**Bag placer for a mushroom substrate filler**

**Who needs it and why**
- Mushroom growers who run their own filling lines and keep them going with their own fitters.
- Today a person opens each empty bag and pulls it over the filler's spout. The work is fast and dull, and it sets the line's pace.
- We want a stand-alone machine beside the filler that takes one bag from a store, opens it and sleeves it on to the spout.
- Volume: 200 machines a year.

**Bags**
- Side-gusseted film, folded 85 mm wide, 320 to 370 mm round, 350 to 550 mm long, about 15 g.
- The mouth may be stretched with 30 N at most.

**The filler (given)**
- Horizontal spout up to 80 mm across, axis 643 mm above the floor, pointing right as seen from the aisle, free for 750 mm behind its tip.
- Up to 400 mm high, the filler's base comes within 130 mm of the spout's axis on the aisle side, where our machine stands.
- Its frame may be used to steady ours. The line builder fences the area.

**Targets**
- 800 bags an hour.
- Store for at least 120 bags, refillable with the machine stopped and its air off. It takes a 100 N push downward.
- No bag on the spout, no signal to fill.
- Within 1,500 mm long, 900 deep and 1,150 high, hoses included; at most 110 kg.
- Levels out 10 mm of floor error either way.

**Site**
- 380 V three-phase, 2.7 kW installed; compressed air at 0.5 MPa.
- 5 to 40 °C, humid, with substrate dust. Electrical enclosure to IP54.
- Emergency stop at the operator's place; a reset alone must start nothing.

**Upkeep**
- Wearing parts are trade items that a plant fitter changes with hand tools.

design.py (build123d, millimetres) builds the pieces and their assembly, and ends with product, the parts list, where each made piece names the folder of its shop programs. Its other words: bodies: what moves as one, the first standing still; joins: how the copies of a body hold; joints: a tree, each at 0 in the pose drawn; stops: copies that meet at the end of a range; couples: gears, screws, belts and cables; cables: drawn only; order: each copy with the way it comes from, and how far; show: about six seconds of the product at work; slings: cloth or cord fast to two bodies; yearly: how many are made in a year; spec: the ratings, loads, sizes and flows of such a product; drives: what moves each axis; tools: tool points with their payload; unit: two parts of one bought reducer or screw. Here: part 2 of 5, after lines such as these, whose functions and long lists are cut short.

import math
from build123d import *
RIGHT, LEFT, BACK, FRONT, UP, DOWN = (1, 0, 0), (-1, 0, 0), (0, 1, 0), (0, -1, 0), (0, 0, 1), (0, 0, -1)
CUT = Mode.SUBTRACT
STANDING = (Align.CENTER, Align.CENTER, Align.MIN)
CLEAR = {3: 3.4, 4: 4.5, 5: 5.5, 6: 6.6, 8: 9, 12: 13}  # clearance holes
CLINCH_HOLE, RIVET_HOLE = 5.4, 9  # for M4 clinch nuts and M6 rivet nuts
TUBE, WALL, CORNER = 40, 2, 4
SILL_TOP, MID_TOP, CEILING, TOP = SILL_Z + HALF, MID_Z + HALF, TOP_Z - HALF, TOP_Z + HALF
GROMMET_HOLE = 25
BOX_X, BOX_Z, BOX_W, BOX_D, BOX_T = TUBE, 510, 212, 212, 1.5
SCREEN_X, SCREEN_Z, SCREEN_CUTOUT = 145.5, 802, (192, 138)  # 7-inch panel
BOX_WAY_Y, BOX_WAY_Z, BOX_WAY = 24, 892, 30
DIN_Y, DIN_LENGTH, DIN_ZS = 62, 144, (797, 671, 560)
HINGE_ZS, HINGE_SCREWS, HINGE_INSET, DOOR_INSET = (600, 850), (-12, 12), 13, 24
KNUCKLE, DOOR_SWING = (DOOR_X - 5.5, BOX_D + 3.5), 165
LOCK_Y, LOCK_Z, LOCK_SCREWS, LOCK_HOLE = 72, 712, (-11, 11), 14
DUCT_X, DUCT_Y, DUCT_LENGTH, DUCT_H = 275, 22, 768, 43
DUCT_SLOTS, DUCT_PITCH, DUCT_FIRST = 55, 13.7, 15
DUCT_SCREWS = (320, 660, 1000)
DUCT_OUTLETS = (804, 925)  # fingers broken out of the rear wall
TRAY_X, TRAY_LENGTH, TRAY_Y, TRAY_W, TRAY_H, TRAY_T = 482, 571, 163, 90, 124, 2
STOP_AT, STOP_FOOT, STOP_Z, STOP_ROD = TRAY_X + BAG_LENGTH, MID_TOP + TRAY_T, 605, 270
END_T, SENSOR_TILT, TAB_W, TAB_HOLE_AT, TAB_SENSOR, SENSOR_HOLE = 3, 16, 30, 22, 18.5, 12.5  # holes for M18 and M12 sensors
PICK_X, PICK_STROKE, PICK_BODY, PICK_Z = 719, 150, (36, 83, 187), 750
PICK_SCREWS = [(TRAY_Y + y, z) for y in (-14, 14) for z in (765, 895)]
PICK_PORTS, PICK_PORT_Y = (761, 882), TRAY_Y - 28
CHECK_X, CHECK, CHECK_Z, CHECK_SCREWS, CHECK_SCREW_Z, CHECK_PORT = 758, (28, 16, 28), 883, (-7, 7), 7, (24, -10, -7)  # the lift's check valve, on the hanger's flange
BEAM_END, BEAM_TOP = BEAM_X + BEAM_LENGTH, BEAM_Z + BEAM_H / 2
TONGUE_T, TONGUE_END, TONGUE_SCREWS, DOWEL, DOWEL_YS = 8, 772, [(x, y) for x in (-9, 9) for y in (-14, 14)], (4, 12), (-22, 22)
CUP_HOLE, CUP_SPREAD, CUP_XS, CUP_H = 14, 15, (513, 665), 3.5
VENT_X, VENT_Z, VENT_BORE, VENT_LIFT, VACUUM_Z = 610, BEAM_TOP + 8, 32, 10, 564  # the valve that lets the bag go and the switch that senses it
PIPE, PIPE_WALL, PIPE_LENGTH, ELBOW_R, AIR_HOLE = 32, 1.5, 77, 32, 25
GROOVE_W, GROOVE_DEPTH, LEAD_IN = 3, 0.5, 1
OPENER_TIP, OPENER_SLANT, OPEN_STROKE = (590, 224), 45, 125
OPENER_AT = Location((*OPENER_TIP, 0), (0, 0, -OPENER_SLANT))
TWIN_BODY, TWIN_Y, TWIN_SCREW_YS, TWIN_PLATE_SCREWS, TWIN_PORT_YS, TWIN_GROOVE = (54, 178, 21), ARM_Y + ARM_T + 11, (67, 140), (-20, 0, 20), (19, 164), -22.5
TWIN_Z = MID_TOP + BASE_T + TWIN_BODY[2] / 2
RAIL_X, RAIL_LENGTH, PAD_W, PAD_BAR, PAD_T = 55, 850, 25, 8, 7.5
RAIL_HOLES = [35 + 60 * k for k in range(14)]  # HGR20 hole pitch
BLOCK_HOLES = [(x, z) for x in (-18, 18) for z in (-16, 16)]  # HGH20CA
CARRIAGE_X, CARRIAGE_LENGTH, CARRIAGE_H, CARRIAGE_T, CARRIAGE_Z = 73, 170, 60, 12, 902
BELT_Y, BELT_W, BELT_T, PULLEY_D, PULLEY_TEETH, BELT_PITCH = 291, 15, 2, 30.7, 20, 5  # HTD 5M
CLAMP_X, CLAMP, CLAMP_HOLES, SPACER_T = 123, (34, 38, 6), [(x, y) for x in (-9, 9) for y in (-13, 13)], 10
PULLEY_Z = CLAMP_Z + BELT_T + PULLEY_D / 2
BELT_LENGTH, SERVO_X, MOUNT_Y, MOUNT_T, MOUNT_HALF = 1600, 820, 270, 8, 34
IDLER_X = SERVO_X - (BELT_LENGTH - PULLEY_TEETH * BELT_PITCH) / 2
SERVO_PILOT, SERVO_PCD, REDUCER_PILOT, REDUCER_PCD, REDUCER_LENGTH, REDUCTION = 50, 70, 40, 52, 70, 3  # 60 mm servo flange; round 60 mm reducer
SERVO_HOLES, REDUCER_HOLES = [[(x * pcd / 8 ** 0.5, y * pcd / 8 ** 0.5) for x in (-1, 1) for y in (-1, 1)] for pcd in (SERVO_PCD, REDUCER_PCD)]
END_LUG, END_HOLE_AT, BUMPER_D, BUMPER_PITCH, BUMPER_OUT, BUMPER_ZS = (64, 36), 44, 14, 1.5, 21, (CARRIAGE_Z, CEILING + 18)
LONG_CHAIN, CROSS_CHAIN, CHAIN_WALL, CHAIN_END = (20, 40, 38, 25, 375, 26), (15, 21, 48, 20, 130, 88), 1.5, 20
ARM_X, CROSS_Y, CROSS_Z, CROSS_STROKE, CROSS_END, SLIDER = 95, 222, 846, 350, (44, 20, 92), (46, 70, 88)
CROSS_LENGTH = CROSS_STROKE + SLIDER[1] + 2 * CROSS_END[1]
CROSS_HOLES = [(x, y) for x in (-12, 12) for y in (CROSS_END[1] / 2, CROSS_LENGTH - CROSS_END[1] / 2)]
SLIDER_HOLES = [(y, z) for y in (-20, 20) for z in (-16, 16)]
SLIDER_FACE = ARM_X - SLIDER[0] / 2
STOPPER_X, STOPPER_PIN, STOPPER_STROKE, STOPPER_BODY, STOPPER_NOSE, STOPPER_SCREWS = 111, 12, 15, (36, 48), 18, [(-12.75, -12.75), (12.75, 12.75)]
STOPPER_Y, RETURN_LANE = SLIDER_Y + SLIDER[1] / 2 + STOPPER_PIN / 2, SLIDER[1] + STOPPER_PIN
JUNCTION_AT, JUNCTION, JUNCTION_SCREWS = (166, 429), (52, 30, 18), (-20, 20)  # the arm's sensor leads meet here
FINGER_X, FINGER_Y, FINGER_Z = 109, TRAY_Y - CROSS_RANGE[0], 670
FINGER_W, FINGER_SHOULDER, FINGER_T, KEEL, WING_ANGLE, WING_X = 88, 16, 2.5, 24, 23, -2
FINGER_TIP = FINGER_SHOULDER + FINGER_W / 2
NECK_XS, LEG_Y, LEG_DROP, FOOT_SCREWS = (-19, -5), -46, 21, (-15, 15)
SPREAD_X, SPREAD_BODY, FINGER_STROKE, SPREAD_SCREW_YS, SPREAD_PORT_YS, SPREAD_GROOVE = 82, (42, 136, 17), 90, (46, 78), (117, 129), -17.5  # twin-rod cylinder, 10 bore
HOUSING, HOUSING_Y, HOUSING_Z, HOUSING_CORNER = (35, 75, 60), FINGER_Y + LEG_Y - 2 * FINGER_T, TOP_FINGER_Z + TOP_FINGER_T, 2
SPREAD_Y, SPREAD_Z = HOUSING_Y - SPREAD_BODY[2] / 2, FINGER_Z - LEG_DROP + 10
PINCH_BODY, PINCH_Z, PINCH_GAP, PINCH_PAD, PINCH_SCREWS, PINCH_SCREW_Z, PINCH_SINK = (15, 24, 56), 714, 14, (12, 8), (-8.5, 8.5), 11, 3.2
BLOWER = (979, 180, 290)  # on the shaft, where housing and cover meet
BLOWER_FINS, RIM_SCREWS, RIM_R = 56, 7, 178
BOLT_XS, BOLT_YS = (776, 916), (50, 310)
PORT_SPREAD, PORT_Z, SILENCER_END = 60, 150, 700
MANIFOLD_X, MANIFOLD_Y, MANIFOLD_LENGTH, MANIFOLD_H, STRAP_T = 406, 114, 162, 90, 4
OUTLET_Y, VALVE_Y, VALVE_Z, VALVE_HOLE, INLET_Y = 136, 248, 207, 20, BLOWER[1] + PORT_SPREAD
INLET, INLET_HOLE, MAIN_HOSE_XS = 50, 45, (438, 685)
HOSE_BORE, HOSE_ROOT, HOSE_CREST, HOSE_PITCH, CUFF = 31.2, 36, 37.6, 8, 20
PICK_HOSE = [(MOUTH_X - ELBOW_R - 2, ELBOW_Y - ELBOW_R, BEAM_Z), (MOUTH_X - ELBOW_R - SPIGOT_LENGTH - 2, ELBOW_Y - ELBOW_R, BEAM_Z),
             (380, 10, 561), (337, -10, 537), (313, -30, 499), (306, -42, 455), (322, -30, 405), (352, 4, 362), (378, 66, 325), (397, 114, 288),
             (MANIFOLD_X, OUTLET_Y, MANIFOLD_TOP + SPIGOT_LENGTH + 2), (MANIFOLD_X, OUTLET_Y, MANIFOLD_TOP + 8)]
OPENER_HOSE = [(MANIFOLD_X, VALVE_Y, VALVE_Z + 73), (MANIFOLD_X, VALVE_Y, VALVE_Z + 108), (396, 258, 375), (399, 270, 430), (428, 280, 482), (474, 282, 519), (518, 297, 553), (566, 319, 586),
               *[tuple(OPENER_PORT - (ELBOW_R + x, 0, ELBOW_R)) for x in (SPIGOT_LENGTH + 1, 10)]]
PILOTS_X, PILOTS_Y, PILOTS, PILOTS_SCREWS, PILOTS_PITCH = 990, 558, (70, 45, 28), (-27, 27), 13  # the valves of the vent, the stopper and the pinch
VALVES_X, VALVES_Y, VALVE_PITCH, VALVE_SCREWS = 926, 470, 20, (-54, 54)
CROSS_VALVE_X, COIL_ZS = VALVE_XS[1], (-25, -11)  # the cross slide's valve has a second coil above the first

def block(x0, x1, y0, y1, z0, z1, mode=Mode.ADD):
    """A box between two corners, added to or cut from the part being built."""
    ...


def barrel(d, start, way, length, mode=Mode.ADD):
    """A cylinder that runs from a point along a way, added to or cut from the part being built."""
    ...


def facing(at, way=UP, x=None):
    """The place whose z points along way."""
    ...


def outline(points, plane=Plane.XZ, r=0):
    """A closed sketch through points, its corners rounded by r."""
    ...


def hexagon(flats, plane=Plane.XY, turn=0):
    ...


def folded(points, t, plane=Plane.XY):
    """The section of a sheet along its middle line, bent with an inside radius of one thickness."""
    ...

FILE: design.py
def make_finger():
    """A shallow trough that shuts against the top finger; its neck leads forward and down to the spreading cylinder, clear of the spout."""
    half, lean, knee = FINGER_T / 2, math.radians(WING_ANGLE), FINGER_TIP - KEEL / 2
    flat, wing = KEEL / 2 - 1.5 * FINGER_T * math.tan(lean / 2), (FINGER_W - KEEL) / 2 / math.cos(lean)
    edge, leg, foot = (FINGER_W / 2, half + wing * math.sin(lean)), LEG_Y - half, -LEG_DROP - half
    toe, heel = (SPREAD_Y - SPREAD_BODY[2] / 2 - FINGER_Y, foot), SPREAD_X - SPREAD_BODY[0] / 2 - FINGER_X
    with BuildPart() as part:
        with BuildSketch() as sketch:
            Polygon((NECK_XS[0], -flat), (knee, -flat), (FINGER_TIP, 0), (knee, flat), (NECK_XS[0], flat), align=None)
            fillet(sketch.vertices().group_by(Axis.X)[-1] + sketch.vertices().group_by(Axis.X)[0].sort_by(Axis.Y)[-1:], 6)
        extrude(amount=FINGER_T)
        for side in (-1, 1):
            extrude(folded([(0, half), (side * KEEL / 2, half), (side * edge[0], edge[1])], FINGER_T, Plane.YZ.offset(WING_X)), knee - WING_X, dir=RIGHT)
            with BuildSketch(Plane((0, side * KEEL / 2, half), x_dir=RIGHT, z_dir=(0, -side * math.sin(lean), math.cos(lean)))):
                Polygon(*[(x, side * y) for x, y in ((knee, 2), (knee, wing), (FINGER_SHOULDER, wing))[::side]], align=None)
            extrude(amount=FINGER_T, both=True, mode=CUT)
        extrude(folded([(-flat, half), (leg, half), (leg, foot), toe], FINGER_T, Plane.YZ.offset(heel)), NECK_XS[1] - heel, dir=RIGHT)
        block(heel, NECK_XS[0], leg - FINGER_T, 0, -LEG_DROP / 2, FINGER_T, CUT)
        for x in FOOT_SCREWS:
            barrel(CLEAR[3], (SPREAD_X + x - FINGER_X, SPREAD_Y - FINGER_Y, -LEG_DROP), DOWN, FINGER_T, CUT)
    return part.part


# ---- Fasteners and small standard parts

HEAD = {3: 5.5, 4: 7, 5: 8.5, 6: 10, 8: 13}
KEY = {3: 2.5, 4: 3, 5: 4, 6: 5, 8: 6}
NUT = {4: (7, 3.2), 5: (8, 4.7), 8: (13, 6.8), 12: (18, 6), 14: (21, 7), 16: (24, 8), 18: (24, 4)}  # across flats, height
WASHER_T, SMALL_WASHER_T, TOOTHED_T, M8_WELD_NUT = 1.6, 0.8, 1, (14, 6.5)
M8_THIN_NUT = (13, 4)  # locks the back stop's screw; a full nut would stop it short of the longest bag


def make_cap_screw(d, length):
    with BuildPart() as part:
        barrel(HEAD[d], (0, 0, 0), UP, d)
        chamfer(part.edges().group_by(Axis.Z)[-1], d / 12)
        barrel(d, (0, 0, 0), DOWN, length)
        chamfer(part.edges().group_by(Axis.Z)[0], min(0.12 * d, 0.6))
        extrude(hexagon(KEY[d], Plane.XY.offset(d)), -0.55 * d, mode=CUT)
    return part.part


def make_button_screw(d, length):
    r, h, tip = min(0.95 * d, 7), 0.55 * d, min(0.12 * d, 0.6)
    with BuildPart() as part:
        revolve(outline([(0, -length), (d / 2 - tip, -length), (d / 2, tip - length), (d / 2, 0), (r, 0), (r, 0.15 * h), (0.9 * r, 0.4 * h), (0.4 * r, h), (0, h)]), Axis.Z)
        extrude(hexagon(0.6 * d, Plane.XY.offset(h)), -0.6 * h, mode=CUT)
    return part.part


def make_tapping_screw(length):
    with BuildPart() as part:
        revolve(outline([(0, -length), (0.35, -length), (1.75, 2.8 - length), (1.75, 0), (3.3, 0), (3.3, 1.7), (2.25, 2.9), (0, 2.9)]), Axis.Z)
        block(-1.6, 1.6, -0.35, 0.35, 1.4, 3, CUT)
        block(-0.35, 0.35, -1.6, 1.6, 1.4, 3, CUT)
    return part.part


def make_hex_bolt(d, head, length):
    with BuildPart() as part:
        extrude(hexagon(NUT[d][0]), head)
        barrel(d, (0, 0, 0), DOWN, length)
        chamfer(part.edges().group_by(Axis.Z)[0], 0.6)
    return part.part


def make_set_screw(d, length):
    with BuildPart() as part:
        barrel(d, (0, 0, 0), DOWN, length)
        chamfer(part.edges().group_by(Axis.Z)[0], 0.12 * d)
        extrude(hexagon(d / 2), -0.39 * length, mode=CUT)
    return part.part


def make_countersunk_screw(length):
    """ISO 10642 M3."""
    with BuildPart() as part:
        revolve(outline([(0, -length), (1.2, -length), (1.5, 0.3 - length), (1.5, -1.86), (3.36, 0), (0, 0)]), Axis.Z)
        extrude(hexagon(2), -1.1, mode=CUT)
    return part.part


def make_dowel(d, length):
    """ISO 2338, m6."""
    with BuildPart() as part:
        barrel(d + 0.01, (0, 0, 0), UP, length)
        chamfer(part.edges().filter_by(GeomType.CIRCLE), 0.1 * d)
    return part.part


def make_diamond_pin(d, length, shank):
    """The second pin of a pair. Its shank is p6; its head bears on two lands, toward +y and -y, and leaves the holes' distance along x free"""
    with BuildPart() as part:
        barrel(d + 0.02, (0, 0, 0), UP, shank)
        barrel(d - 0.03, (0, 0, shank), UP, length - shank)
        ends = part.edges().filter_by(GeomType.CIRCLE).group_by(Axis.Z)
        chamfer(ends[0] + ends[-1], 0.1 * d)
        with BuildSketch(Plane.XY.offset(shank)):
            Circle(d)
            Polygon((0.4 * d, 0), (0, 0.75 * d), (-0.4 * d, 0), (0, -0.75 * d), align=None, mode=CUT)
        extrude(amount=length - shank, mode=CUT)
    return part.part


def make_rivet_nut():
    """M6 as set in a 2 mm wall; its small head sinks flush."""
    with BuildPart() as part:
        revolve(outline([(3, 0), (RIVET_HOLE / 2, 0), (RIVET_HOLE / 2, -WALL), (5.5, -WALL), (5.5, -WALL - 1), (RIVET_HOLE / 2, -WALL - 1.5), (RIVET_HOLE / 2, -11), (3, -11)]), Axis.Z)
    return part.part


def make_nut(d, flats, h):
    with BuildPart() as part:
        extrude(hexagon(flats), h)
        corner, edge = flats / math.sqrt(3) + 0.01, 0.06 * flats
        revolve(outline([(d / 2, 0), (flats / 2, 0), (corner, edge), (corner, h - edge), (flats / 2, h), (d / 2, h)]), Axis.Z, mode=Mode.INTERSECT)
    return part.part


def make_lock_nut(d, h):
    """ISO 10511, with a nylon ring."""
    flats, metal = NUT[d]
    with BuildPart() as part:
        add(make_nut(d, flats, metal))
        revolve(outline([(d / 2, metal), (0.47 * flats, metal), (0.4 * flats, h), (d / 2, h)]), Axis.Z)
    return part.part


def make_rod():
    with BuildPart() as part:
        barrel(8, (0, 0, 0), DOWN, STOP_ROD)
        chamfer(part.edges().group_by(Axis.Z)[0], 0.6)
    return part.part


def make_ring(bore, outside, h):
    """A washer, a nipple or a sealed bearing."""
    with BuildPart() as part:
        barrel(outside, (0, 0, 0), UP, h)
        barrel(bore, (0, 0, 0), UP, h, CUT)
    return part.part


def make_toothed_washer():
    with BuildPart() as part:
        with BuildSketch():
            Circle(14)
            with PolarLocations(14, 18):
                Rectangle(4, 2, mode=CUT)
            Circle(TAB_SENSOR / 2, mode=CUT)
        extrude(amount=TOOTHED_T)
    return part.part


def make_stud(length):
    with BuildPart() as part:
        barrel(4, (0, 0, 0), UP, length)
        chamfer(part.edges().group_by(Axis.Z)[-1], 0.48)
    return part.part


def make_ring_lug():
    with BuildPart() as part:
        barrel(8, (0, 0, 0), UP, 0.8)
        block(0, 10, -2, 2, 0, 0.8)
        barrel(5, (8, 0, 2.5), RIGHT, 10)
        barrel(4.3, (0, 0, 0), UP, 1, CUT)
    return part.part


def make_clinch_nut():
    with BuildPart() as part:
        revolve(outline([(2, -0.9), (CLINCH_HOLE / 2, -0.9), (CLINCH_HOLE / 2, 0), (3.95, 0), (3.95, 2), (2, 2)]), Axis.Z)
    return part.part


def make_foot():
    with BuildPart() as part:
        revolve(outline([(0, 0), (30, 0), (31, 1), (31, 10), (29, 13), (16, 24), (0, 24)]), Axis.Z)
        extrude(hexagon(17, Plane.XY.offset(24)), 8)
        barrel(12, (0, 0, 32), UP, 48)
    return part.part


def make_end_cap():
    with BuildPart() as part:
        with BuildSketch():
            RectangleRounded(TUBE, TUBE, CORNER)
        extrude(amount=4)
        chamfer(part.edges().group_by(Axis.Z)[-1], 1.5)
        with BuildSketch():
            RectangleRounded(TUBE - 2 * WALL + 0.08, TUBE - 2 * WALL + 0.08, CORNER - WALL + 0.04)
            Rectangle(TUBE - 4 * WALL, TUBE - 4 * WALL, mode=CUT)
        extrude(amount=-9)
    return part.part


def make_grommet(hole, wall):
    r = hole / 2
    with BuildPart() as part:
        revolve(outline([(r - 3, -wall - 2), (r - 0.5, -wall - 2), (r + 0.8, -wall), (r, -wall), (r, 0), (r + 3.5, 0), (r + 3.5, 1.5), (r + 1.5, 3), (r - 3, 3)]), Axis.Z)
    return part.part


def make_membrane_grommet(ways):
    """Pierced for each cable, so that it closes tight round them."""
    with BuildPart() as part:
        add(make_grommet(BOX_WAY, BOX_T))
        barrel(BOX_WAY - 5, (0, 0, 0), DOWN, BOX_T)
        for d, x, y in ways:
            barrel(d, (x, y, 0), DOWN, BOX_T, CUT)
    return part.part


def make_energy_chain(height, width, r, pitch, fixed, moving):
    """Its loop lies about z, its runs along +x, the fixed one at +y; the end links are open inward, for their screws."""
    with BuildLine() as middle:
        Line((fixed, r), (0, r))
        CenterArc((0, 0), r, 90, 180)
        Line((0, -r), (moving, -r))
    path = middle.wire()
    links = round((path.length - 2 * CHAIN_END) / pitch)
    stations = [(CHAIN_END + (k + 0.5) * (path.length - 2 * CHAIN_END) / links) / path.length for k in range(links)]
    with BuildPart() as part:
        for wall, mode in ((0, Mode.ADD), (CHAIN_WALL, CUT)):
            with BuildSketch(Plane.XY.offset(wall)):
                trace(middle.edges(), line_width=height - 2 * wall)
            extrude(amount=width - 2 * wall, mode=mode)
        with Locations(*[facing(path @ s + (0, 0, width / 2), UP, tuple(path % s)) for s in stations]):
            Box(0.55 * pitch, height + 2, width - 2 * CHAIN_WALL, mode=CUT)
        for run, side in ((fixed, 1), (moving, -1)):
            block(run - CHAIN_END, run, side * r, side * (r - height), CHAIN_WALL, width - CHAIN_WALL, CUT)
            for z in (width / 4, 3 * width / 4):
                barrel(3.7, (run - CHAIN_END / 2, side * r, z), (0, side, 0), height, CUT)
    return part.part


def make_cable_tie(w, h):
    """Drawn tight round what runs along z."""
    with BuildPart() as part:
        with BuildSketch():
            RectangleRounded(w + 2, h + 2, 3.8)
            RectangleRounded(w, h, 2.8, mode=CUT)
        extrude(amount=1.8, both=True)
        block(-2.5, 2.5, h / 2, h / 2 + 4.5, -2.5, 2.5)
    return part.part


def make_tie_mount():
    with BuildPart() as part:
        with BuildSketch():
            RectangleRounded(20, 20, 2)
        extrude(amount=1.5)
        with BuildSketch(Plane.XY.offset(1.5)):
            RectangleRounded(11, 11, 1.5)
        extrude(amount=3)
        for x, y in ((6, 2), (2, 6)):
            block(-x, x, -y, y, 1.5, 3, CUT)
        barrel(3, (0, 0, 0), UP, 4.5, CUT)
    return part.part


def make_gland():
    with BuildPart() as part:
        revolve(outline([(0, -8), (8, -8), (8, 0), (7.6, 0), (7.6, 5.5), (10.6, 5.5), (10.6, 19), (7.6, 25), (0, 25)]), Axis.Z)
        extrude(hexagon(19), 3.5)
        barrel(10, (0, 0, -8), UP, 33, CUT)
    return part.part


def make_filler_socket():
    with BuildPart() as part:
        r = GROMMET_HOLE / 2
        revolve(outline([(0, -14), (r - 1, -14), (r - 1, -7), (r + 0.5, -WALL), (r, -WALL), (r, 0), (15.5, 0), (15.5, 3), (0, 3)]), Axis.Z)
        with Locations((0, 0, 3)), PolarLocations(6, 7):
            Hole(1, 9)
        block(9, 12, -1.5, 1.5, -6, 3, CUT)
    return part.part


BUMPER_BODY = 67


def make_bumper():
    """A hydraulic shock absorber with 12 of stroke; z = 0 is the face of its lug."""
    with BuildPart() as part:
        barrel(BUMPER_D, (0, 0, 3), DOWN, BUMPER_BODY)
        barrel(5, (0, 0, 3), UP, 12)
        barrel(12, (0, 0, BUMPER_OUT), DOWN, 6)
        chamfer(part.edges().group_by(Axis.Z)[-1], 1)
    return part.part


# ---- Controls

def make_screen_case():
    """z points out of the panel."""
    with BuildPart() as part:
        with BuildSketch():
            RectangleRounded(203, 145, 4)
        extrude(amount=6)
        chamfer(part.edges().group_by(Axis.Z)[-1], 1.5)
        block(-90, 90, -56, 62, 5.4, 6, CUT)
        block(-77, 77, -38, 48, 3, 6, CUT)
        block(-95.5, 95.5, -68.5, 68.5, -34, 0)
        for x, side in SCREEN_CLAMPS:
            block(x - 4, x + 4, side * 64.5, side * 68.5, -16, -10, CUT)
        block(-30, 2, -60, -46, -34, -28, CUT)
        block(40, 60, -60, -48, -34, -26, CUT)
    return part.part


SCREEN_CLAMPS = [(x, side) for side in (-1, 1) for x in (-65, 65)]


def make_screen_glass():
    with BuildPart() as part:
        block(-77, 77, -38, 48, 3, 5)
    return part.part


def make_screen_clamp():
    """Hooks into the screen's case and draws it against the panel."""
    with BuildPart() as part:
        block(-4, 4, -4, 0, -16, -10)
        block(-6, 6, 0, 9, -16, -8)
        barrel(4, (0, 5, -22), UP, 22 - BOX_T)
    return part.part


def make_button_body():
    with BuildPart() as part:
        revolve(outline([(0, -16), (11, -16), (11, 0), (14.5, 0), (14.5, 9), (13.5, 11), (11.5, 11), (11.5, 5), (0, 5)]), Axis.Z)
    return part.part


def make_start_cap():
    with BuildPart() as part:
        barrel(23, (0, 0, 5), UP, 7)
        fillet(part.edges().group_by(Axis.Z)[-1], 1)
    return part.part


def make_stop_cap():
    with BuildPart() as part:
        revolve(outline([(0, 5), (11.5, 5), (11.5, 18), (20, 21), (20, 29), (17.5, 32), (13, 33), (13, 32.3), (0, 33)]), Axis.Z)
    return part.part


def make_contact_block():
    with BuildPart() as part:
        barrel(30, (0, 0, 0), UP, 12)
        block(-15, 15, -20, 20, 12, 48)
        barrel(22, (0, 0, 0), UP, 17, CUT)
        with Locations((0, 0, 48)), GridLocations(16, 28, 2, 2):
            Hole(3, 3)
    return part.part


def make_label():
    with BuildPart() as part:
        with BuildSketch():
            RectangleRounded(107, 67, 2)
        extrude(amount=0.3)
    return part.part


def make_din_rail():
    """EN 60715 top hat, 35 x 7.5, along y; x = 0 is the face of its flanges."""
    with BuildPart() as part:
        half = [(7.5, 13.5), (1, 13.5), (1, 17.5), (0, 17.5), (0, 12.5), (6.5, 12.5)]
        extrude(outline(half + [(x, -z) for x, z in half[::-1]]), DIN_LENGTH, dir=BACK)
        for y in range(14, DIN_LENGTH, 20):
            barrel(4.2, (6, y, 0), RIGHT, 2, CUT)
    return part.part


def make_din_unit(width, height, depth, poles, shoulder=20):
    """A device that clips on a top hat rail, with a row of terminals on each shoulder."""
    with BuildPart() as part:
        block(shoulder - depth, 3, 0, width, -height / 2, height / 2)
        block(-depth, 0, 0, width, 14 - height / 2, height / 2 - 14)
        block(0, 1, 0, width, -17.5, 17.5, CUT)
        block(1, 3, 0, width, -16.8, 16.8, CUT)
        with Locations(facing((shoulder - depth, width / 2, 0), LEFT)), GridLocations(width / poles, height - 14, poles, 2):
            Hole(min(3, width / poles / 3), 3)
    return part.part


def make_junction_box():
    w, d, h = JUNCTION
    with BuildPart() as part:
        with BuildSketch():
            RectangleRounded(w, d, 3)
        extrude(amount=h)
        chamfer(part.edges().group_by(Axis.Z)[-1], 1)
        for x in JUNCTION_SCREWS:
            barrel(CLEAR[3], (x, 0, 0), UP, h, CUT)
    return part.part


VACUUM_SWITCH = 38


def make_vacuum_switch():
    with BuildPart() as part:
        barrel(5, (0, 0, 0), DOWN, 6)
        extrude(hexagon(14), 6)
        barrel(14, (0, 0, 6), UP, VACUUM_SWITCH - 6)
        barrel(2, (0, 0, -6), UP, 8, CUT)
    return part.part


def make_hinge_leaf():
    """The half on the box's back, with the pin; the origin is on the knuckle."""
    with BuildPart() as part:
        block(0, 28, -3.5, -2, -20, 20)
        barrel(7, (0, 0, -20), UP, 40)
        block(-4, 4, -4, 4, -10, 10, CUT)
        barrel(3, (0, 0, -10), UP, 20)
        for z in HINGE_SCREWS:
            barrel(CLEAR[4], (BOX_X + HINGE_INSET - KNUCKLE[0], -3.5, z), BACK, 2, CUT)
    return part.part


def make_door_leaf():
    with BuildPart() as part:
        block(2, 3.5, -35, -4, -20, 20)
        block(2, 3.5, -4, 0, -9.9, 9.9)
        barrel(7, (0, 0, -9.9), UP, 19.8)
        barrel(3.06, (0, 0, -10), UP, 20, CUT)
        for z in HINGE_SCREWS:
            barrel(CLEAR[4], (1.5, -3.5 - DOOR_INSET, z), RIGHT, 2, CUT)
    return part.part


def make_lock_body():
    with BuildPart() as part:
        barrel(34, (0, 0, 0), RIGHT, 12)
        barrel(10.06, (0, 0, 0), RIGHT, 12, CUT)
        for z in LOCK_SCREWS:
            barrel(4, (0, 0, z), RIGHT, 10, CUT)
    return part.part


def make_lock_cam():
    """Turned by a square key, its tongue rides up behind the door frame on a ramp and draws the gasket tight."""
    with BuildPart() as part:
        barrel(13, (-3, 0, 0), RIGHT, 2.95)
        barrel(10, (-1, 0, 0), RIGHT, 14)
        extrude(outline([(12.05, 8), (15, 8), (15, -22), (6.5, -22), (6.5, -29), (3.5, -29), (3.5, -19), (12.05, -19)], Plane.XY), 8, both=True)
        for side in (-1, 1):
            extrude(outline([(3.5, 2 * side), (5.5, 8 * side), (3.5, 8 * side)], Plane.XZ.offset(19)), 10, dir=FRONT, mode=CUT)
        block(-3, 1, -3, 3, -3, 3, CUT)
    return part.part


def make_duct():
    """Slotted PVC wire duct, its base against the rail above."""
    with BuildPart() as part:
        block(0, DUCT_LENGTH, -20, 20, -DUCT_H, 0)
        block(0, DUCT_LENGTH, -18.5, 18.5, -DUCT_H, -2, CUT)
        for x in DUCT_OUTLETS:
            block(x - DUCT_X - 14, x - DUCT_X + 14, 18, 21, -DUCT_H, -11, CUT)
        for x in DUCT_SCREWS:
            barrel(4.2, (x - DUCT_X, 0, 0), DOWN, 2, CUT)
        with BuildSketch(Plane.XZ.offset(21)):
            with Locations(*[(DUCT_FIRST + DUCT_PITCH * k, 0) for k in range(DUCT_SLOTS)]):
                with Locations((0, -22)):
                    SlotOverall(22, 6, rotation=90)
                with Locations((0, -38)):
                    Rectangle(2.5, 14)
        extrude(amount=-42, mode=CUT)
    return part.part


def make_duct_cover():
    with BuildPart() as part:
        block(0, DUCT_LENGTH + 20, -21.5, 21.5, -2, 6)
        block(0, DUCT_LENGTH + 20, -20, 20, 0, 6, CUT)
    return part.part


EYE, FILLER_EYE, LIMIT, SENSOR_TAIL = (12, 44), (18, 50), (12, 30), 6  # thread and length of the sensors' barrels


def make_proximity_sensor(d, length):
    """A threaded barrel whose sensing end is z = 0."""
    with BuildPart() as part:
        barrel(d, (0, 0, 0), DOWN, length)
        barrel(8, (0, 0, -length), DOWN, SENSOR_TAIL)
    return part.part


def make_sensor_cap(d, h):
    with BuildPart() as part:
        barrel(d, (0, 0, 0), UP, h)
        chamfer(part.edges().group_by(Axis.Z)[-1], 0.6)
    return part.part


def make_reed_switch():
    """Lies along x in a 4 mm groove, flush with z = 0."""
    with BuildPart() as part:
        block(-11, 11, -2, 2, -4, 0)
        barrel(2.5, (7, 0, 0), DOWN, 1, CUT)
    return part.part


# ---- Air

def make_flow_control():
    """A banjo throttle: M5 toward -z, the tube's socket toward +x."""
    with BuildPart() as part:
        barrel(5, (0, 0, 0), DOWN, 4)
        extrude(hexagon(8), 3)
        barrel(10, (0, 0, 3), UP, 12)
        barrel(10, (0, 0, 9), RIGHT, 19)
        extrude(hexagon(7, Plane.XY.offset(15)), 4)
        barrel(3, (0, 0, 19), UP, 8)
        barrel(6.5, (0, 0, 27), UP, 4)
    return part.part


def make_pick_cylinder():
    w, d, h = PICK_BODY
    with BuildPart() as part:
        block(-w / 2, w / 2, -d / 2, d / 2, 0, h)
        chamfer(part.edges().filter_by(Axis.Z), 2)
        for y in (-27, 27):
            barrel(12.06, (0, y, 0), UP, h, CUT)
        barrel(10.06, (0, 0, 0), UP, 16, CUT)
        barrel(20, (0, 0, 15), UP, PICK_STROKE + 12, CUT)
        for x in (-1, 9):
            block(x - 2, x + 2, -d / 2, 4 - d / 2, 0, h, CUT)
        barrel(7, (-9, -d / 2, 11), BACK, 1.5, CUT)
        for y, z in PICK_SCREWS:
            barrel(6, (w / 2, y - TRAY_Y, z - PICK_Z), LEFT, 14, CUT)
        for z in PICK_PORTS:
            barrel(5, (-w / 2, PICK_PORT_Y - TRAY_Y, z - PICK_Z), RIGHT, 6, CUT)
    return part.part


def make_pick_rods():
    """Plate, guide rods and piston, run out; z = 0 is the plate's underside."""
    piston = PICK_Z + 15 - BEAM_TOP
    with BuildPart() as part:
        block(-15, 15, -40, 40, 0, 10)
        for y in (-27, 27):
            barrel(12, (0, y, 10), UP, 206)
        barrel(10, (0, 0, 10), UP, piston - 10)
        barrel(19.94, (0, 0, piston), UP, 12)
        for x, y in TONGUE_SCREWS:
            barrel(5, (x, y, 0), UP, 10, CUT)
        for y in DOWEL_YS:
            barrel(DOWEL[0] + 0.03, (0, y, 0), UP, 5, CUT)
    return part.part


def make_suction_cup():
    r = CUP_HOLE / 2
    with BuildPart() as part:
        revolve(outline([(12, -CUP_H), (13, -CUP_H), (10, 0), (r, 0), (r, WALL), (r + 0.8, WALL), (r - 0.5, WALL + 2), (r - 2, WALL + 2), (r - 2, -1.5), (9, -1.5)]), Axis.Z)
    return part.part


def make_elbow():
    """Butt-weld elbow: from the origin toward -y, turning to -x."""
    with BuildPart() as part:
        with BuildSketch(Plane.XZ):
            Circle(PIPE / 2)
            Circle(PIPE / 2 - PIPE_WALL, mode=CUT)
        revolve(axis=Axis((-ELBOW_R, 0, 0), DOWN), revolution_arc=90)
    return part.part

def make_twin_cylinder(size, bore, rod, pitch, stroke, screw, screw_ys, port_ys, groove, side):
    """y = 0 is the face that the rods leave; the groove for its switches lies on one side of z."""
    w, length, h = size
    with BuildPart() as part:
        block(-w / 2, w / 2, 0, length, -h / 2, h / 2)
        chamfer(part.edges().filter_by(Axis.Y), 1)
        for x in (-pitch / 2, pitch / 2):
            barrel(rod + 0.06, (x, 0, 0), BACK, 31, CUT)
            barrel(bore, (x, 30, 0), BACK, stroke + 10, CUT)
        block(groove - 2, groove + 2, 0, length, side * (h / 2 - 4), side * h / 2, CUT)
        for y in screw_ys:
            barrel(CLEAR[screw], (0, y, -h / 2), UP, h, CUT)
        for y in port_ys:
            barrel(5, (w / 2, y, 0), LEFT, 6, CUT)
    return part.part


def make_twin_rods(size, bore, rod, pitch, stroke, screw, screw_xs, gap):
    w, _, h = size
    with BuildPart() as part:
        block(0.5 - w / 2, w / 2 - 0.5, -gap - 8, -gap, 0.5 - h / 2, h / 2 - 0.5)
        for x in (-pitch / 2, pitch / 2):
            barrel(rod, (x, -gap, 0), BACK, gap + stroke + 30)
            barrel(bore - 0.06, (x, stroke + 30, 0), BACK, 10)
        for x in screw_xs:
            barrel(screw, (x, -gap - 8, 0), BACK, 8, CUT)
    return part.part


# Body, bore, rod, the rods' pitch, stroke and screws
OPENER_TWIN, SPREAD_TWIN = (TWIN_BODY, 16, 8, 24, OPEN_STROKE, 4), (SPREAD_BODY, 10, 6, 18, FINGER_STROKE, 3)
G114, G114_PITCH = 41.91, 2.309  # ISO 228 G1 1/4
VENT_PORT = (26, 0, 44)


def make_vent_valve():
    """A poppet valve that is open to the room through four windows."""
    with BuildPart() as part:
        extrude(hexagon(50), 14)
        barrel(50, (0, 0, 14), UP, 22)
        barrel(32, (0, 0, 36), UP, 24)
        barrel(9, VENT_PORT, LEFT, 12)
        barrel(G114, (0, 0, 0), UP, 14, CUT)
        barrel(VENT_BORE, (0, 0, 0), UP, 17, CUT)
        barrel(43, (0, 0, 17), UP, 15, CUT)
        with Locations((0, 0, 24.5)), PolarLocations(21, 4):
            Box(16, 22, 15, mode=CUT)
        barrel(8.06, (0, 0, 32), UP, 7, CUT)
        barrel(20, (0, 0, 38), UP, VENT_LIFT + 6, CUT)
    return part.part


def make_vent_poppet():
    with BuildPart() as part:
        barrel(38, (0, 0, 17), UP, 3)
        barrel(8, (0, 0, 20), UP, 18)
        barrel(19.94, (0, 0, 38), UP, 6)
    return part.part


def make_check_valve():
    """It lets the lift's air out only while its pilot has pressure; y = 0 is its mounting face."""
    (w, d, h), (reach, y, z) = CHECK, CHECK_PORT
    with BuildPart() as part:
        block(-w / 2, w / 2, -d, 0, -h / 2, h / 2)
        barrel(11, (-reach, y, z), RIGHT, 2 * reach)
        barrel(8, (0, y, -z), RIGHT, reach)
        for x in CHECK_SCREWS:
            barrel(CLEAR[3], (x, 0, CHECK_SCREW_Z), FRONT, d, CUT)
    return part.part


STOPPER_PORT, STOPPER_SINK = (30, 0, 38), 7


def make_stopper_cylinder():
    """z = 0 is its mounting face; a spring runs the pin out."""
    w, h = STOPPER_BODY
    with BuildPart() as part:
        block(-w / 2, w / 2, -w / 2, w / 2, 0, h)
        chamfer(part.edges().filter_by(Axis.Z), 1.5)
        barrel(STOPPER_NOSE, (0, 0, 0), DOWN, 8)
        barrel(9, STOPPER_PORT, LEFT, 13)
        barrel(STOPPER_PIN + 0.06, (0, 0, -8), UP, 21, CUT)
        barrel(20, (0, 0, 12), UP, STOPPER_STROKE + 6, CUT)
        for x, y in STOPPER_SCREWS:
            barrel(CLEAR[5], (x, y, 0), UP, h, CUT)
            barrel(9, (x, y, h), DOWN, STOPPER_SINK, CUT)
    return part.part


def make_stopper_pin():
    with BuildPart() as part:
        barrel(STOPPER_PIN, (0, 0, 12), DOWN, 36)
        chamfer(part.edges().group_by(Axis.Z)[0], 1)
        barrel(19.94, (0, 0, 12), UP, 6)
    return part.part


PINCH_PORT = (PINCH_BODY[0] / 2, 24, 48)


def make_pinch_cylinder():
    """x = 0 is its mounting face; a spring draws the rod in."""
    t, w, h = PINCH_BODY
    with BuildPart() as part:
        block(0, t, -w / 2, w / 2, 0, h)
        barrel(9, PINCH_PORT, FRONT, 13)
        barrel(4.06, (t / 2, 0, 0), UP, 20, CUT)
        barrel(10, (t / 2, 0, 19), UP, 20, CUT)
        for y in PINCH_SCREWS:
            barrel(CLEAR[3], (0, y, PINCH_SCREW_Z), RIGHT, t, CUT)
            barrel(6, (t, y, PINCH_SCREW_Z), LEFT, PINCH_SINK, CUT)
    return part.part


def make_pinch_rod():
    with BuildPart() as part:
        barrel(4, (0, 0, -6), UP, 40)
        barrel(9.94, (0, 0, 34), UP, 5)
    return part.part


def make_pinch_pad():
    with BuildPart() as part:
        barrel(PINCH_PAD[0], (0, 0, 0), UP, PINCH_PAD[1])
        fillet(part.edges().group_by(Axis.Z)[0], 1)
        barrel(4, (0, 0, PINCH_PAD[1]), DOWN, 5, CUT)
    return part.part


CROSS_PORT_Z, SWITCH_RAIL = 15, (24, 31, 30, 40)


def make_cross_cylinder():
    """End plates, barrel, guide rods and switch rail; y = 0 is the front end."""
    w, t, h = CROSS_END
    x0, x1, z0, z1 = SWITCH_RAIL
    with BuildPart() as part:
        for y in (0, CROSS_LENGTH - t):
            block(-w / 2, w / 2, y, y + t, -h / 2, h / 2)
        chamfer(part.edges().filter_by(Axis.Y).group_by(Axis.Z)[0], 3)
        for y in (0, CROSS_LENGTH - t):
            block(w / 2, x0, y, y + t, z0, z1)
            for z in (-30, 0):
                barrel(8, (w / 2, y + t / 2, z), LEFT, 3, CUT)
        block(x0, x1, 0, CROSS_LENGTH, z0, z1)
        block(x1 - 4, x1, 0, CROSS_LENGTH, z0 + 3, z1 - 3, CUT)
        for d, z in ((21.6, 0), (16, -30), (16, 30)):
            barrel(d, (0, t, z), BACK, CROSS_LENGTH - 2 * t)
        for x, y in CROSS_HOLES:
            barrel(6, (x, y, h / 2), DOWN, 13, CUT)
        for z in (-CROSS_PORT_Z, CROSS_PORT_Z):
            barrel(5, (-w / 2, CROSS_LENGTH - t / 2, z), RIGHT, 6, CUT)
    return part.part


def make_slider():
    w, length, h = SLIDER
    with BuildPart() as part:
        Box(w, length, h)
        chamfer(part.edges().filter_by(Axis.Y), 2)
        for d, z in ((21.7, 0), (16.06, -30), (16.06, 30)):
            barrel(d, (0, -length / 2, z), BACK, length, CUT)
        for y, z in SLIDER_HOLES:
            barrel(6, (-w / 2, y, z), RIGHT, 14, CUT)
        for z in (-14, -22):
            block(w / 2 - 1.5, w / 2, -length / 2, length / 2, z - 1.5, z + 1.5, CUT)
        for y in (-6, 10):
            barrel(5, (w / 2, y, -3), LEFT, 6, CUT)
    return part.part


G14, G14_PITCH, FILTER_PORTS = 13.157, 1.337, ((79, RIGHT), (-25, LEFT))  # ISO 228 G1/4


def make_fitting():
    """A straight push-in fitting for 8 mm tube."""
    with BuildPart() as part:
        barrel(G14, (0, 0, 0), DOWN, 7)
        extrude(hexagon(17), 6)
        barrel(14, (0, 0, 6), UP, 7)
        barrel(6, (0, 0, -7), UP, 20, CUT)
    return part.part


def make_filter_regulator():
    """Dump valve, filter and regulator in one; z = 0 is the face under the panel."""
    with BuildPart() as part:
        block(-25, 25, -25, 25, -44, 0)
        chamfer(part.edges().filter_by(Axis.Z), 6)
        revolve(outline([(0, -44), (25, -44), (25, -64), (23.5, -66), (23, -143), (19, -147), (6.5, -147), (6.5, -157), (3, -157), (3, -162), (0, -162)]), Axis.Z)
        with Locations((0, 0, -122)), PolarLocations(23, 8, 22.5):
            Box(6, 6.5, 32, mode=CUT)
        with Locations((0, 0, -88)), PolarLocations(23, 2, 292.5):
            Box(6, 6, 38, mode=CUT)
        barrel(30, (0, 0, 0), UP, 14)
        barrel(27, (0, 0, 14), UP, 28)
        barrel(38, (0, -25, -22), FRONT, 18)
        barrel(16, (25, 0, -24), RIGHT, 10)
        barrel(40, (35, 0, -24), RIGHT, 44)
        for x, way in FILTER_PORTS:
            barrel(G14, (x, 0, -24), (-way[0], 0, 0), 10, CUT)
        block(46, 68, -48, -14, -36, -12)
    return part.part


SOFT_PORT, SOFT_PORT_Z, SOFT_BRANCH = 26, -14, (0, 19, -28)


def make_regulator(branch):
    """z = 0 is the face under the panel; its push-in ports lie along y, and its inlet may have a branch."""
    with BuildPart() as part:
        block(-12.5, 12.5, -12.5, 12.5, -25, 0)
        chamfer(part.edges().filter_by(Axis.Z), 2)
        barrel(11, (0, -SOFT_PORT, SOFT_PORT_Z), BACK, 2 * SOFT_PORT)
        barrel(18, (0, 0, 0), UP, 12)
        barrel(15, (0, 0, 12), UP, 22)
        if branch:
            barrel(8, SOFT_BRANCH, UP, 14)
    return part.part


def make_air_coupler():
    with BuildPart() as part:
        revolve(outline([(0, 0), (6, 0), (6, 14), (9, 14), (9, 32), (11, 32), (11, 52), (6, 52), (6, 40), (0, 40)]), Axis.Z)
    return part.part


def make_valve_base():
    """z = 0 is its mounting face."""
    with BuildPart() as part:
        block(-62, 62, -28, 28, -20, 0)
        for x in VALVE_SCREWS:
            barrel(5, (x, 0, 0), DOWN, 12, CUT)
        barrel(14, (62, 0, -10), RIGHT, 14)
        for y in (-17, 17):
            barrel(11, (-62, y, -10), LEFT, 16)
    return part.part


def make_pilot_valves():
    """z = 0 is its mounting face; three push-in ports point to -x."""
    w, d, h = PILOTS
    with BuildPart() as part:
        block(-w / 2, w / 2, -d / 2, d / 2, -10, 0)
        for y in (-PILOTS_PITCH, 0, PILOTS_PITCH):
            block(-w / 2, w / 2, y - 5, y + 5, -h, -10)
            barrel(9, (-w / 2, y, SOFT_PORT_Z), LEFT, 10)
        for x in PILOTS_SCREWS:
            barrel(5, (x, 0, 0), DOWN, 12, CUT)
    return part.part


def make_solenoid_valve(coils):
    """Its coils lie toward -y, its two push-in ports point down."""
    with BuildPart() as part:
        block(-9, 9, -28, 34, -27, 0)
        block(-9.5, 9.5, -28, -66, -36, -4)
        for z in COIL_ZS[:coils]:
            barrel(13, (0, -66, z), FRONT, 5)
        for y in (-9, 9):
            barrel(11, (0, y, -27), DOWN, 12)
    return part.part


G34, G34_PITCH = 26.44, 1.814  # ISO 228 G3/4


def make_weld_nipple(d, bore, length):
    return make_ring(bore, d, length)


def make_suction_valve():
    with BuildPart() as part:
        barrel(32, (0, 0, 0), UP, 66)
        for z in (0, 52):
            extrude(hexagon(34, Plane.XY.offset(z)), 14)
        barrel(32, (0, 0, 33), BACK, 30)
        barrel(VALVE_HOLE, (0, 0, 0), UP, 66, CUT)
        barrel(G34, (0, 0, 0), UP, 15, CUT)
        barrel(G34, (0, 0, 66), DOWN, 15, CUT)
    return part.part


def make_valve_actuator():
    with BuildPart() as part:
        barrel(44, (0, 30, 33), BACK, 46)
        chamfer(part.edges(), 3)
        barrel(12, (0, 58, 33), RIGHT, 23)
        barrel(5, (23, 58, 33), LEFT, 6, CUT)
        barrel(11, (0, 42, 33), UP, 34)
    return part.part


def make_hose_tail():
    with BuildPart() as part:
        barrel(G34, (0, 0, 0), DOWN, 12)
        extrude(hexagon(34), 6)
        barrel(PIPE, (0, 0, 6), UP, 34)
        chamfer(part.edges().group_by(Axis.Z)[-1], LEAD_IN)
        barrel(VALVE_HOLE, (0, 0, -12), UP, 52, CUT)
    return part.part


def ribbed_hose(points):
    """A wire-ribbed hose from its first point, straight over the spigot at each end."""
    points = [Vector(p) - Vector(points[0]) for p in points]
    ways = [(points[1] - points[0]).normalized(), (points[-1] - points[-2]).normalized()]
    with BuildLine() as middle:
        Line(*points[:2])
        Spline(*points[1:-1], tangents=ways, tangent_scalars=(1, 1))
        Line(*points[-2:])
    path = middle.wire()
    ribs = round((path.length - 2 * CUFF) / HOSE_PITCH)
    pitch = (path.length - 2 * CUFF) / ribs
    outside = [(0, HOSE_ROOT), *[(CUFF + pitch * (k + f), d) for k in range(ribs) for f, d in ((0, HOSE_ROOT), (0.5, HOSE_CREST))], (path.length - CUFF, HOSE_ROOT), (path.length, HOSE_ROOT)]
    planes, across = [], Vector(BACK)
    for s, _ in outside:
        way = path % (s / path.length)
        across = (across - way * across.dot(way)).normalized()
        planes.append(Plane(path @ (s / path.length), x_dir=across, z_dir=way))
    rings = [Edge.make_circle(d / 2, plane) for plane, (_, d) in zip(planes, outside)]
    rings += [Edge.make_circle(HOSE_BORE / 2, plane) for plane in [planes[0], *planes[1:-1:2], planes[-1]][::-1]]
    with BuildPart() as part:
        add(Solid(Shell([Face.make_surface_from_curves(a, b) for a, b in zip(rings, rings[1:] + rings[:1])])), clean=False)
    return part.part


def make_pick_hose():
    return ribbed_hose(PICK_HOSE)


def make_opener_hose():
    return ribbed_hose(OPENER_HOSE)


MAIN_BORE, MAIN_ROOT = 49.2, 57


def make_main_hose():
    length, ribs = MAIN_HOSE_XS[1] - MAIN_HOSE_XS[0], 21
    pitch = (length - 2 * CUFF) / ribs
    with BuildPart() as part:
        ridge = [(MAIN_ROOT / 2 + rise, CUFF + pitch * (k + f)) for k in range(ribs) for f, rise in ((0.1, 0), (0.35, 3), (0.65, 3), (0.9, 0))]
        revolve(outline([(MAIN_BORE / 2, 0), (MAIN_ROOT / 2, 0), *ridge, (MAIN_ROOT / 2, length), (MAIN_BORE / 2, length)]), Axis.Z)
    return part.part


def make_hose_clamp(d):
    """A worm-drive band about z, its screw at +x."""
    with BuildPart() as part:
        barrel(d + 1.4, (0, 0, -6), UP, 12)
        block(d / 2 - 2, d / 2 + 9, -8, 8, -6, 6)
        extrude(hexagon(7, Plane((d / 2 + 5, 8, 0), z_dir=BACK)), 8)
        barrel(d, (0, 0, -6), UP, 12, CUT)
    return part.part


# ---- Transfer drive

def rail_section(play=0):
    """HGR20: 20 wide, 17.5 high, on y = 0."""
    half = [(0, 10 + play), (8, 10 + play), (10, 8 + play), (12, 8 + play), (14, 10 + play), (16, 10 + play), (17.5 + play, 8.5 + play)]
    return outline(half + [(y, -z) for y, z in half[::-1]], Plane.YZ)


def make_rail():
    with BuildPart() as part:
        extrude(rail_section(), RAIL_LENGTH, dir=RIGHT)
        for x in RAIL_HOLES:
            barrel(6, (x, 0, 0), BACK, 18, CUT)
            barrel(9.5, (x, 9, 0), BACK, 9, CUT)
    return part.part


def make_rail_block():
    with BuildPart() as part:
        block(-25.25, 25.25, 4.6, 30, -22, 22)
        block(-38.75, 38.75, 4.6, 29, -21, 21)
        extrude(rail_section(0.03), 40, both=True, mode=CUT)
        for x, z in BLOCK_HOLES:
            barrel(5, (x, 30, z), FRONT, 6, CUT)
    return part.part


def make_servo_motor():
    """z = 0 is the flange; the shaft leaves toward +z."""
    with BuildPart() as part:
        with BuildSketch():
            RectangleRounded(60, 60, 4)
        extrude(amount=-110)
        with Locations(*[(x * 1.1, y * 1.1, -8) for x, y in SERVO_HOLES]):
            Box(16, 16, 102, align=(Align.CENTER, Align.CENTER, Align.MAX), mode=CUT)
        barrel(SERVO_PILOT, (0, 0, 0), UP, 3)
        for x, y in SERVO_HOLES:
            barrel(CLEAR[5], (x, y, 0), DOWN, 8, CUT)
        barrel(14.06, (0, 0, 3), DOWN, 100, CUT)
        barrel(29, (0, 0, -19.95), DOWN, 50.1, CUT)
    return part.part


DRIVE_FACE, DRIVE_SOCKETS = 65, {"servo": -92, "pulses": -68, "torque off": -48, "left limit": -32, "right limit": -18}


def make_servo_drive():
    """It sits on the motor's side, out in the air, with its plugs toward +x."""
    with BuildPart() as part:
        block(30, DRIVE_FACE - 8, -18, 18, -110, -8)
        with Locations(*[(x, y, -59) for x in (36, 42, 48) for y in (-18, 18)]):
            Box(3, 10, 102, mode=CUT)
        for z, d in zip(DRIVE_SOCKETS.values(), (20, 16, 12, 10, 10)):
            barrel(d, (DRIVE_FACE, 0, z), LEFT, 8)
    return part.part


def make_servo_rotor():
    with BuildPart() as part:
        barrel(14, (0, 0, 30), DOWN, 125)
        barrel(28, (0, 0, -20), DOWN, 50)
        block(5, 9, -2.5, 2.5, 6, 28)  # DIN 6885 key, 5 x 5
    return part.part


HUB_SCREW, REDUCER_FLANGE = -50, 12


def make_reducer():
    """z = 0 is the output flange."""
    with BuildPart() as part:
        barrel(60, (0, 0, 0), DOWN, REDUCER_LENGTH - REDUCER_FLANGE)
        with BuildSketch(Plane.XY.offset(-REDUCER_LENGTH)):
            RectangleRounded(62, 62, 4)
        extrude(amount=REDUCER_FLANGE)
        barrel(REDUCER_PILOT, (0, 0, 0), UP, 3)
        barrel(SERVO_PILOT, (0, 0, -REDUCER_LENGTH), UP, 3.5, CUT)
        barrel(26.06, (0, 0, -REDUCER_LENGTH), UP, 36, CUT)
        barrel(41, (0, 0, -34.05), UP, 20.1, CUT)
        barrel(17.06, (0, 0, 3), DOWN, 18, CUT)
        barrel(6, (0, 0, HUB_SCREW), FRONT, 30, CUT)
        for x, y in REDUCER_HOLES:
            barrel(5, (x, y, 0), DOWN, 10, CUT)
        for x, y in SERVO_HOLES:
            barrel(5, (x, y, -REDUCER_LENGTH), UP, 10, CUT)
    return part.part


def make_reducer_input():
    with BuildPart() as part:
        barrel(26, (0, 0, -66), UP, 31.9)
        barrel(14, (0, 0, -66), UP, 27, CUT)
        block(5, 9.2, -2.5, 2.5, -66, -39, CUT)
        barrel(4, (0, 0, HUB_SCREW), FRONT, 13, CUT)
    return part.part


def make_reducer_output():
    with BuildPart() as part:
        barrel(40, (0, 0, -34), UP, 20)
        barrel(17, (0, 0, -14), UP, 24)
        barrel(14, (0, 0, 10), UP, 27)
        block(5, 9, -2.5, 2.5, 12, 34)  # DIN 6885 key, 5 x 5
    return part.part


def toothed(bore):
    """A flanged 5M pulley about z = 0."""
    with BuildPart() as part:
        with BuildSketch():
            Circle(PULLEY_D / 2)
            with PolarLocations(PULLEY_D / 2 - 0.6, PULLEY_TEETH):
                Circle(1.55, mode=CUT)
        extrude(amount=8.5, both=True)
        for way in (UP, DOWN):
            barrel(36, (0, 0, 8.5 * way[2]), way, 1.5)
        barrel(bore, (0, 0, -10), UP, 20, CUT)
    return part.part


def make_drive_pulley():
    with BuildPart() as part:
        add(toothed(14))
        barrel(25, (0, 0, -10), DOWN, 9)
        barrel(14, (0, 0, -19), UP, 29, CUT)
        block(5, 9.2, -2.5, 2.5, -19, 10, CUT)
        barrel(4, (0, 0, -14.5), BACK, 13, CUT)
    return part.part


def make_idler_pulley():
    return toothed(12.06)


def make_idler_stud():
    with BuildPart() as part:
        barrel(20, (0, 0, 0), UP, 10.95)
        barrel(12, (0, 0, 0), UP, 32)
        barrel(16, (0, 0, 31.05), UP, 2)
        barrel(8, (0, 0, 0), UP, 15, CUT)
    return part.part


def make_belt():
    with BuildPart() as part:
        with BuildSketch(Plane.XZ):
            SlotCenterToCenter(SERVO_X - IDLER_X, PULLEY_D + 2 * BELT_T)
            SlotCenterToCenter(SERVO_X - IDLER_X, PULLEY_D, mode=CUT)
        extrude(amount=BELT_W / 2, both=True)
    return part.part


def make_belt_clamp():
    # Its groove meshes with six of the belt's teeth; groove and belt are drawn smooth
    with BuildPart() as part:
        Box(*CLAMP, align=STANDING)
        Box(CLAMP[0], BELT_W + 1, BELT_T, align=STANDING, mode=CUT)
        for x, y in CLAMP_HOLES:
            barrel(CLEAR[4], (x, y, 0), UP, CLAMP[2], CUT)
    return part.part


# ---- Side channel blower. z runs along the shaft, from the motor (-z) to the cover; y is up

RIM_BOSSES = [(RIM_R * math.cos(a), RIM_R * math.sin(a)) for a in [math.radians(360 * k / RIM_SCREWS - 90) for k in range(RIM_SCREWS)]]
SILENCER_Y, NECK_END, MOTOR_END, PORT_Y = -127, -104, -235, PORT_Z - BLOWER[2]
SILENCER_Z = SILENCER_END - BLOWER[0]


def silencer_section(z, x):
    with BuildSketch(Plane.XY.offset(z)) as sketch:
        with Locations((x, SILENCER_Y)):
            RegularPolygon(49, 6)
        fillet(sketch.vertices(), 14)
    return sketch.sketch


def fins(points):
    """A ring of cooling fins of one outline."""
    with BuildPart() as fin:
        extrude(outline(points, r=3), 1.3, both=True)
    return [Rot(0, 0, 360 * (k + 0.5) / BLOWER_FINS - 90) * fin.part for k in range(BLOWER_FINS)]


def make_blower_housing():
    with BuildPart() as part:
        with BuildSketch(Plane.XZ):
            with BuildLine():
                Polyline((165, -48), (167, -7), (175, -7), (175, 0), (26, 0), (26, NECK_END), (60, NECK_END), (64, -58), (102, -58))
                ThreePointArc((102, -58), (134, -81), (165, -48))
            make_face()
        revolve(axis=Axis.Z)
        with Locations((0, 0, -78)), PolarLocations(62, 4):
            Box(20, 9, 48)
        for x, y in RIM_BOSSES:
            barrel(16, (x, y, 0), DOWN, 15)
        for side in (-1, 1):
            extrude(silencer_section(-40, side * PORT_SPREAD), -58)
            block(side * 98, side * 112, -167, -110, -88, -66)
        block(-5, 5, -140, -115, -98, -60)
        add(fins([(140, -3), (174, -3), (174, -76), (158, -96), (116, -96), (96, -52)]))
        revolve(outline([(20, 1), (159, 1), (159, -50), (152, -66), (134, -76), (116, -68), (106, -54), (106, -34), (20, -34)]), Axis.Z, mode=CUT)
        with Locations(*[(side * PORT_SPREAD, SILENCER_Y + 5, -98) for side in (-1, 1)]):
            Cylinder(INLET_HOLE / 2, 45, align=STANDING, mode=CUT)
    return part.part


def make_blower_cover():
    with BuildPart() as part:
        with BuildSketch(Plane.XZ):
            with BuildLine():
                Polyline((108, 17), (106, 26), (102, 26), (102, 12), (0, 12), (0, 0), (175, 0), (175, 7), (166, 7), (165, 13))
                ThreePointArc((165, 13), (138, 31), (108, 17))
            make_face()
        revolve(axis=Axis.Z)
        with BuildSketch(Plane.XY.offset(10)):
            with GridLocations(20, 0, 10, 1):
                Rectangle(2.6, 220)
            Circle(103, mode=Mode.INTERSECT)
            RegularPolygon(36, 8)
        extrude(amount=13)
        barrel(44, (0, 0, 12), UP, 17)
        with Locations((0, 0, 23)), PolarLocations(28, 3, 90):
            Cylinder(4.5, 4, align=STANDING)
        for x, y in RIM_BOSSES:
            barrel(16, (x, y, 0), UP, 10)
            barrel(10, (x, y, 10), UP, 6)
            extrude(hexagon(5, Plane((x, y, 16))), -3, mode=CUT)
        add(fins([(172, 3), (172, 25), (156, 37), (124, 37), (104, 24), (104, 3)]))
        revolve(outline([(0, -1), (159, -1), (159, 12), (146, 24), (124, 24), (110, 10), (104, 7), (0, 7)]), Axis.Z, mode=CUT)
    return part.part


def make_impeller():
    with BuildPart() as part:
        revolve(outline([(12.5, -30), (26, -30), (30, -17), (96, -17), (98, -33), (105, -33), (112, -18), (130, -15), (130, -11), (112, -8), (105, 5), (98, 5), (96, -10), (30, -10), (26, 2), (12.5, 2)]), Axis.Z)
        with Locations((0, 0, -14)), PolarLocations(125, 50):
            Box(46, 2, 37)
        block(10, 15.5, -4, 4, -30, 2, CUT)
    return part.part


def make_blower_rotor():
    with BuildPart() as part:
        revolve(outline([(0, -296), (10, -296), (10, -236), (14, -236), (14, -215), (35.5, -215), (35.5, -125), (16, -125), (16, -100), (12.5, -100), (12.5, 2), (20, 2), (20, 5), (0, 5)]), Axis.Z)
        block(10, 15.5, -4, 4, -28, 0)
    return part.part


def make_blower_stator():
    with BuildPart() as part:
        revolve(outline([(36, -215), (40, -215), (40, -232), (56, -232), (56, -215), (60, -215), (60, -125), (56, -125), (56, -108), (40, -108), (40, -125), (36, -125)]), Axis.Z)
    return part.part


MOTOR_BOSSES, LEAD_WAY = [(y, z) for y in (-49, 49) for z in (-215, -120)], (26, 83, -118)


def make_blower_motor():
    """The finned stator case with its end shield."""
    with BuildPart() as part:
        with BuildSketch(Plane.XY.offset(NECK_END)):
            with Locations(*[(0, y) for y in (-36, -24, 24, 36)]):
                Rectangle(170, 2.6)
            with Locations(*[(x, 0) for x in range(-48, 49, 12)]):
                Rectangle(2.6, 170)
            Rectangle(170, 28)
            Circle(78, mode=Mode.INTERSECT)
            Rectangle(146, 20, mode=Mode.ADD)
            Circle(66)
        extrude(amount=MOTOR_END - NECK_END)
        for side in (-1, 1):
            block(side * 71, side * 80, -10, 10, MOTOR_END, NECK_END, CUT)
            for y, z in MOTOR_BOSSES:
                barrel(13, (side * 30, y, z), (side, 0, 0), 34)
                barrel(6, (side * 64, y, z), (-side, 0, 0), 8, CUT)
            for z, d in ((-196, 8), (-167, 13), (-138, 8)):
                barrel(d, (side * 70, 0, z), (side, 0, 0), 8)
                barrel(d / 2, (side * 78, 0, z), (-side, 0, 0), 7, CUT)
        block(-36, 36, 50, 80, -171, NECK_END)
        barrel(132, (0, 0, MOTOR_END), DOWN, 18)
        with Locations((0, 0, MOTOR_END - 6)), PolarLocations(70, 4):
            Box(25.6, 10, 12)
        barrel(10, (0, -60, -178), FRONT, 60)
        barrel(8, LEAD_WAY, FRONT, 35, CUT)
        barrel(120, (0, 0, NECK_END), DOWN, NECK_END - MOTOR_END, CUT)
        barrel(47, (0, 0, MOTOR_END), DOWN, 15, CUT)
        barrel(30, (0, 0, MOTOR_END), DOWN, 18, CUT)
    return part.part


def make_blower_fan():
    with BuildPart() as part:
        barrel(32, (0, 0, -296), UP, 36)
        barrel(132, (0, 0, -263), UP, 3)
        with Locations((0, 0, -277)), PolarLocations(40, 9):
            Box(52, 2, 28)
        barrel(20, (0, 0, -296), UP, 36, CUT)
    return part.part


def make_fan_cowl():
    with BuildPart() as part:
        revolve(outline([(84, MOTOR_END), (84, -294), (69, -316), (63, -319), (0, -319), (0, -318), (62.7, -318), (68.3, -315.2), (83, -293.7), (83, MOTOR_END)]), Axis.Z)
        with Locations(*[(x, y, -319) for x in range(-50, 51, 10) for y in range(-50, 51, 10) if 20 < math.hypot(x, y) < 56]):
            Box(7, 7, 4, mode=CUT)
        for way in (RIGHT, LEFT, BACK):
            barrel(9, (83.2 * way[0], 83.2 * way[1], MOTOR_END - 6), way, 4)
    return part.part


def make_terminal_box():
    with BuildPart() as part:
        block(-37, 37, 80, 128, -172, -97)
        chamfer(part.edges().filter_by(Axis.Y), 3)
        chamfer(part.edges().group_by(Axis.Y)[-1], 2)
        block(-39, 39, 92, 95, -174, -97)
        barrel(20, (9, 105, -172), DOWN, 14)
        block(-34, 34, 83, 125, -169, -100, CUT)
        block(-16, 16, 83, 95, -160, -110)
        with Locations(facing((0, 95, -135), BACK)), GridLocations(18, 17, 2, 3):
            Cylinder(2.5, 14, align=STANDING)
        barrel(9, (9, 105, -168), DOWN, 18, CUT)
        barrel(8, LEAD_WAY, FRONT, 3, CUT)
        block(-20, 20, 127.4, 128, -155, -115, CUT)
    return part.part


def make_silencer():
    with BuildPart() as part:
        extrude(silencer_section(-98, 0), SILENCER_Z + 98)
        barrel(60, (0, SILENCER_Y, -102), DOWN, -SILENCER_Z - 112, CUT)
        with Locations((0, SILENCER_Y + 5, -100)), GridLocations(8.5, 8.5, 4, 4):
            Cylinder(3.5, 5, mode=CUT)
        barrel(INLET_HOLE, (0, PORT_Y, SILENCER_Z), UP, 12, CUT)
        for x in (-34, 34):
            barrel(10, (x, SILENCER_Y, SILENCER_Z), DOWN, 6)
    return part.part


def make_inlet_nipple():
    with BuildPart() as part:
        barrel(MAIN_ROOT, (0, PORT_Y, SILENCER_Z), DOWN, 14)
        barrel(INLET, (0, PORT_Y, SILENCER_Z), DOWN, 52)
        barrel(INLET_HOLE, (0, PORT_Y, SILENCER_Z), DOWN, 52, CUT)
    return part.part


def make_relief_valve():
    """On the inlet silencer's upper rear face; it lets air in while bags cover every cup."""
    way = Vector(math.cos(math.radians(30)), math.sin(math.radians(30)), 0)
    seat = Vector(PORT_SPREAD, SILENCER_Y, SILENCER_Z + 40) + way * 49 * way.X
    with BuildPart() as part:
        extrude(hexagon(27, Plane(seat, x_dir=UP, z_dir=way)), 10)
        with Locations(facing(seat + way * 10, tuple(way), UP)):
            Cylinder(17, 48, align=STANDING)
    return part.part


def make_blower_foot():
    floor, half = SILL_TOP - BLOWER[2] + 1.5, [(152, 0), (117, 0), (113, 25), (95, 25), (72, 4)]
    with BuildPart() as part:
        extrude(folded([(-x, floor + y) for x, y in half] + [(x, floor + y) for x, y in half[::-1]], 3, Plane.XY.offset(-219)), 170, dir=UP)
        for x in BOLT_XS:
            for y in BOLT_YS:
                barrel(10, (y - BLOWER[1], floor - 2, x - BLOWER[0]), BACK, 4, CUT)
    return part.part


# ---- Places

BLOWER_AT = facing(BLOWER, RIGHT)
SCREEN_AT = facing((SCREEN_X, 0, SCREEN_Z), FRONT)
REDUCER_AT = facing((SERVO_X, MOUNT_Y - MOUNT_T, PULLEY_Z), BACK)
SERVO_AT = REDUCER_AT * Pos(0, 0, -REDUCER_LENGTH)
TWIN_AT, VALVE_AT, VENT_AT = OPENER_AT * Pos(0, TWIN_Y, TWIN_Z), Pos(MANIFOLD_X, VALVE_Y, VALVE_Z), Pos(VENT_X, TRAY_Y, VENT_Z)
SPREAD_AT, PINCH_AT, STOPPER_AT = facing((SPREAD_X, SPREAD_Y, SPREAD_Z), FRONT), Pos(SLIDER_FACE + HOUSING[0], FINGER_Y, PINCH_Z), Pos(STOPPER_X, STOPPER_Y, CARRIAGE_Z)
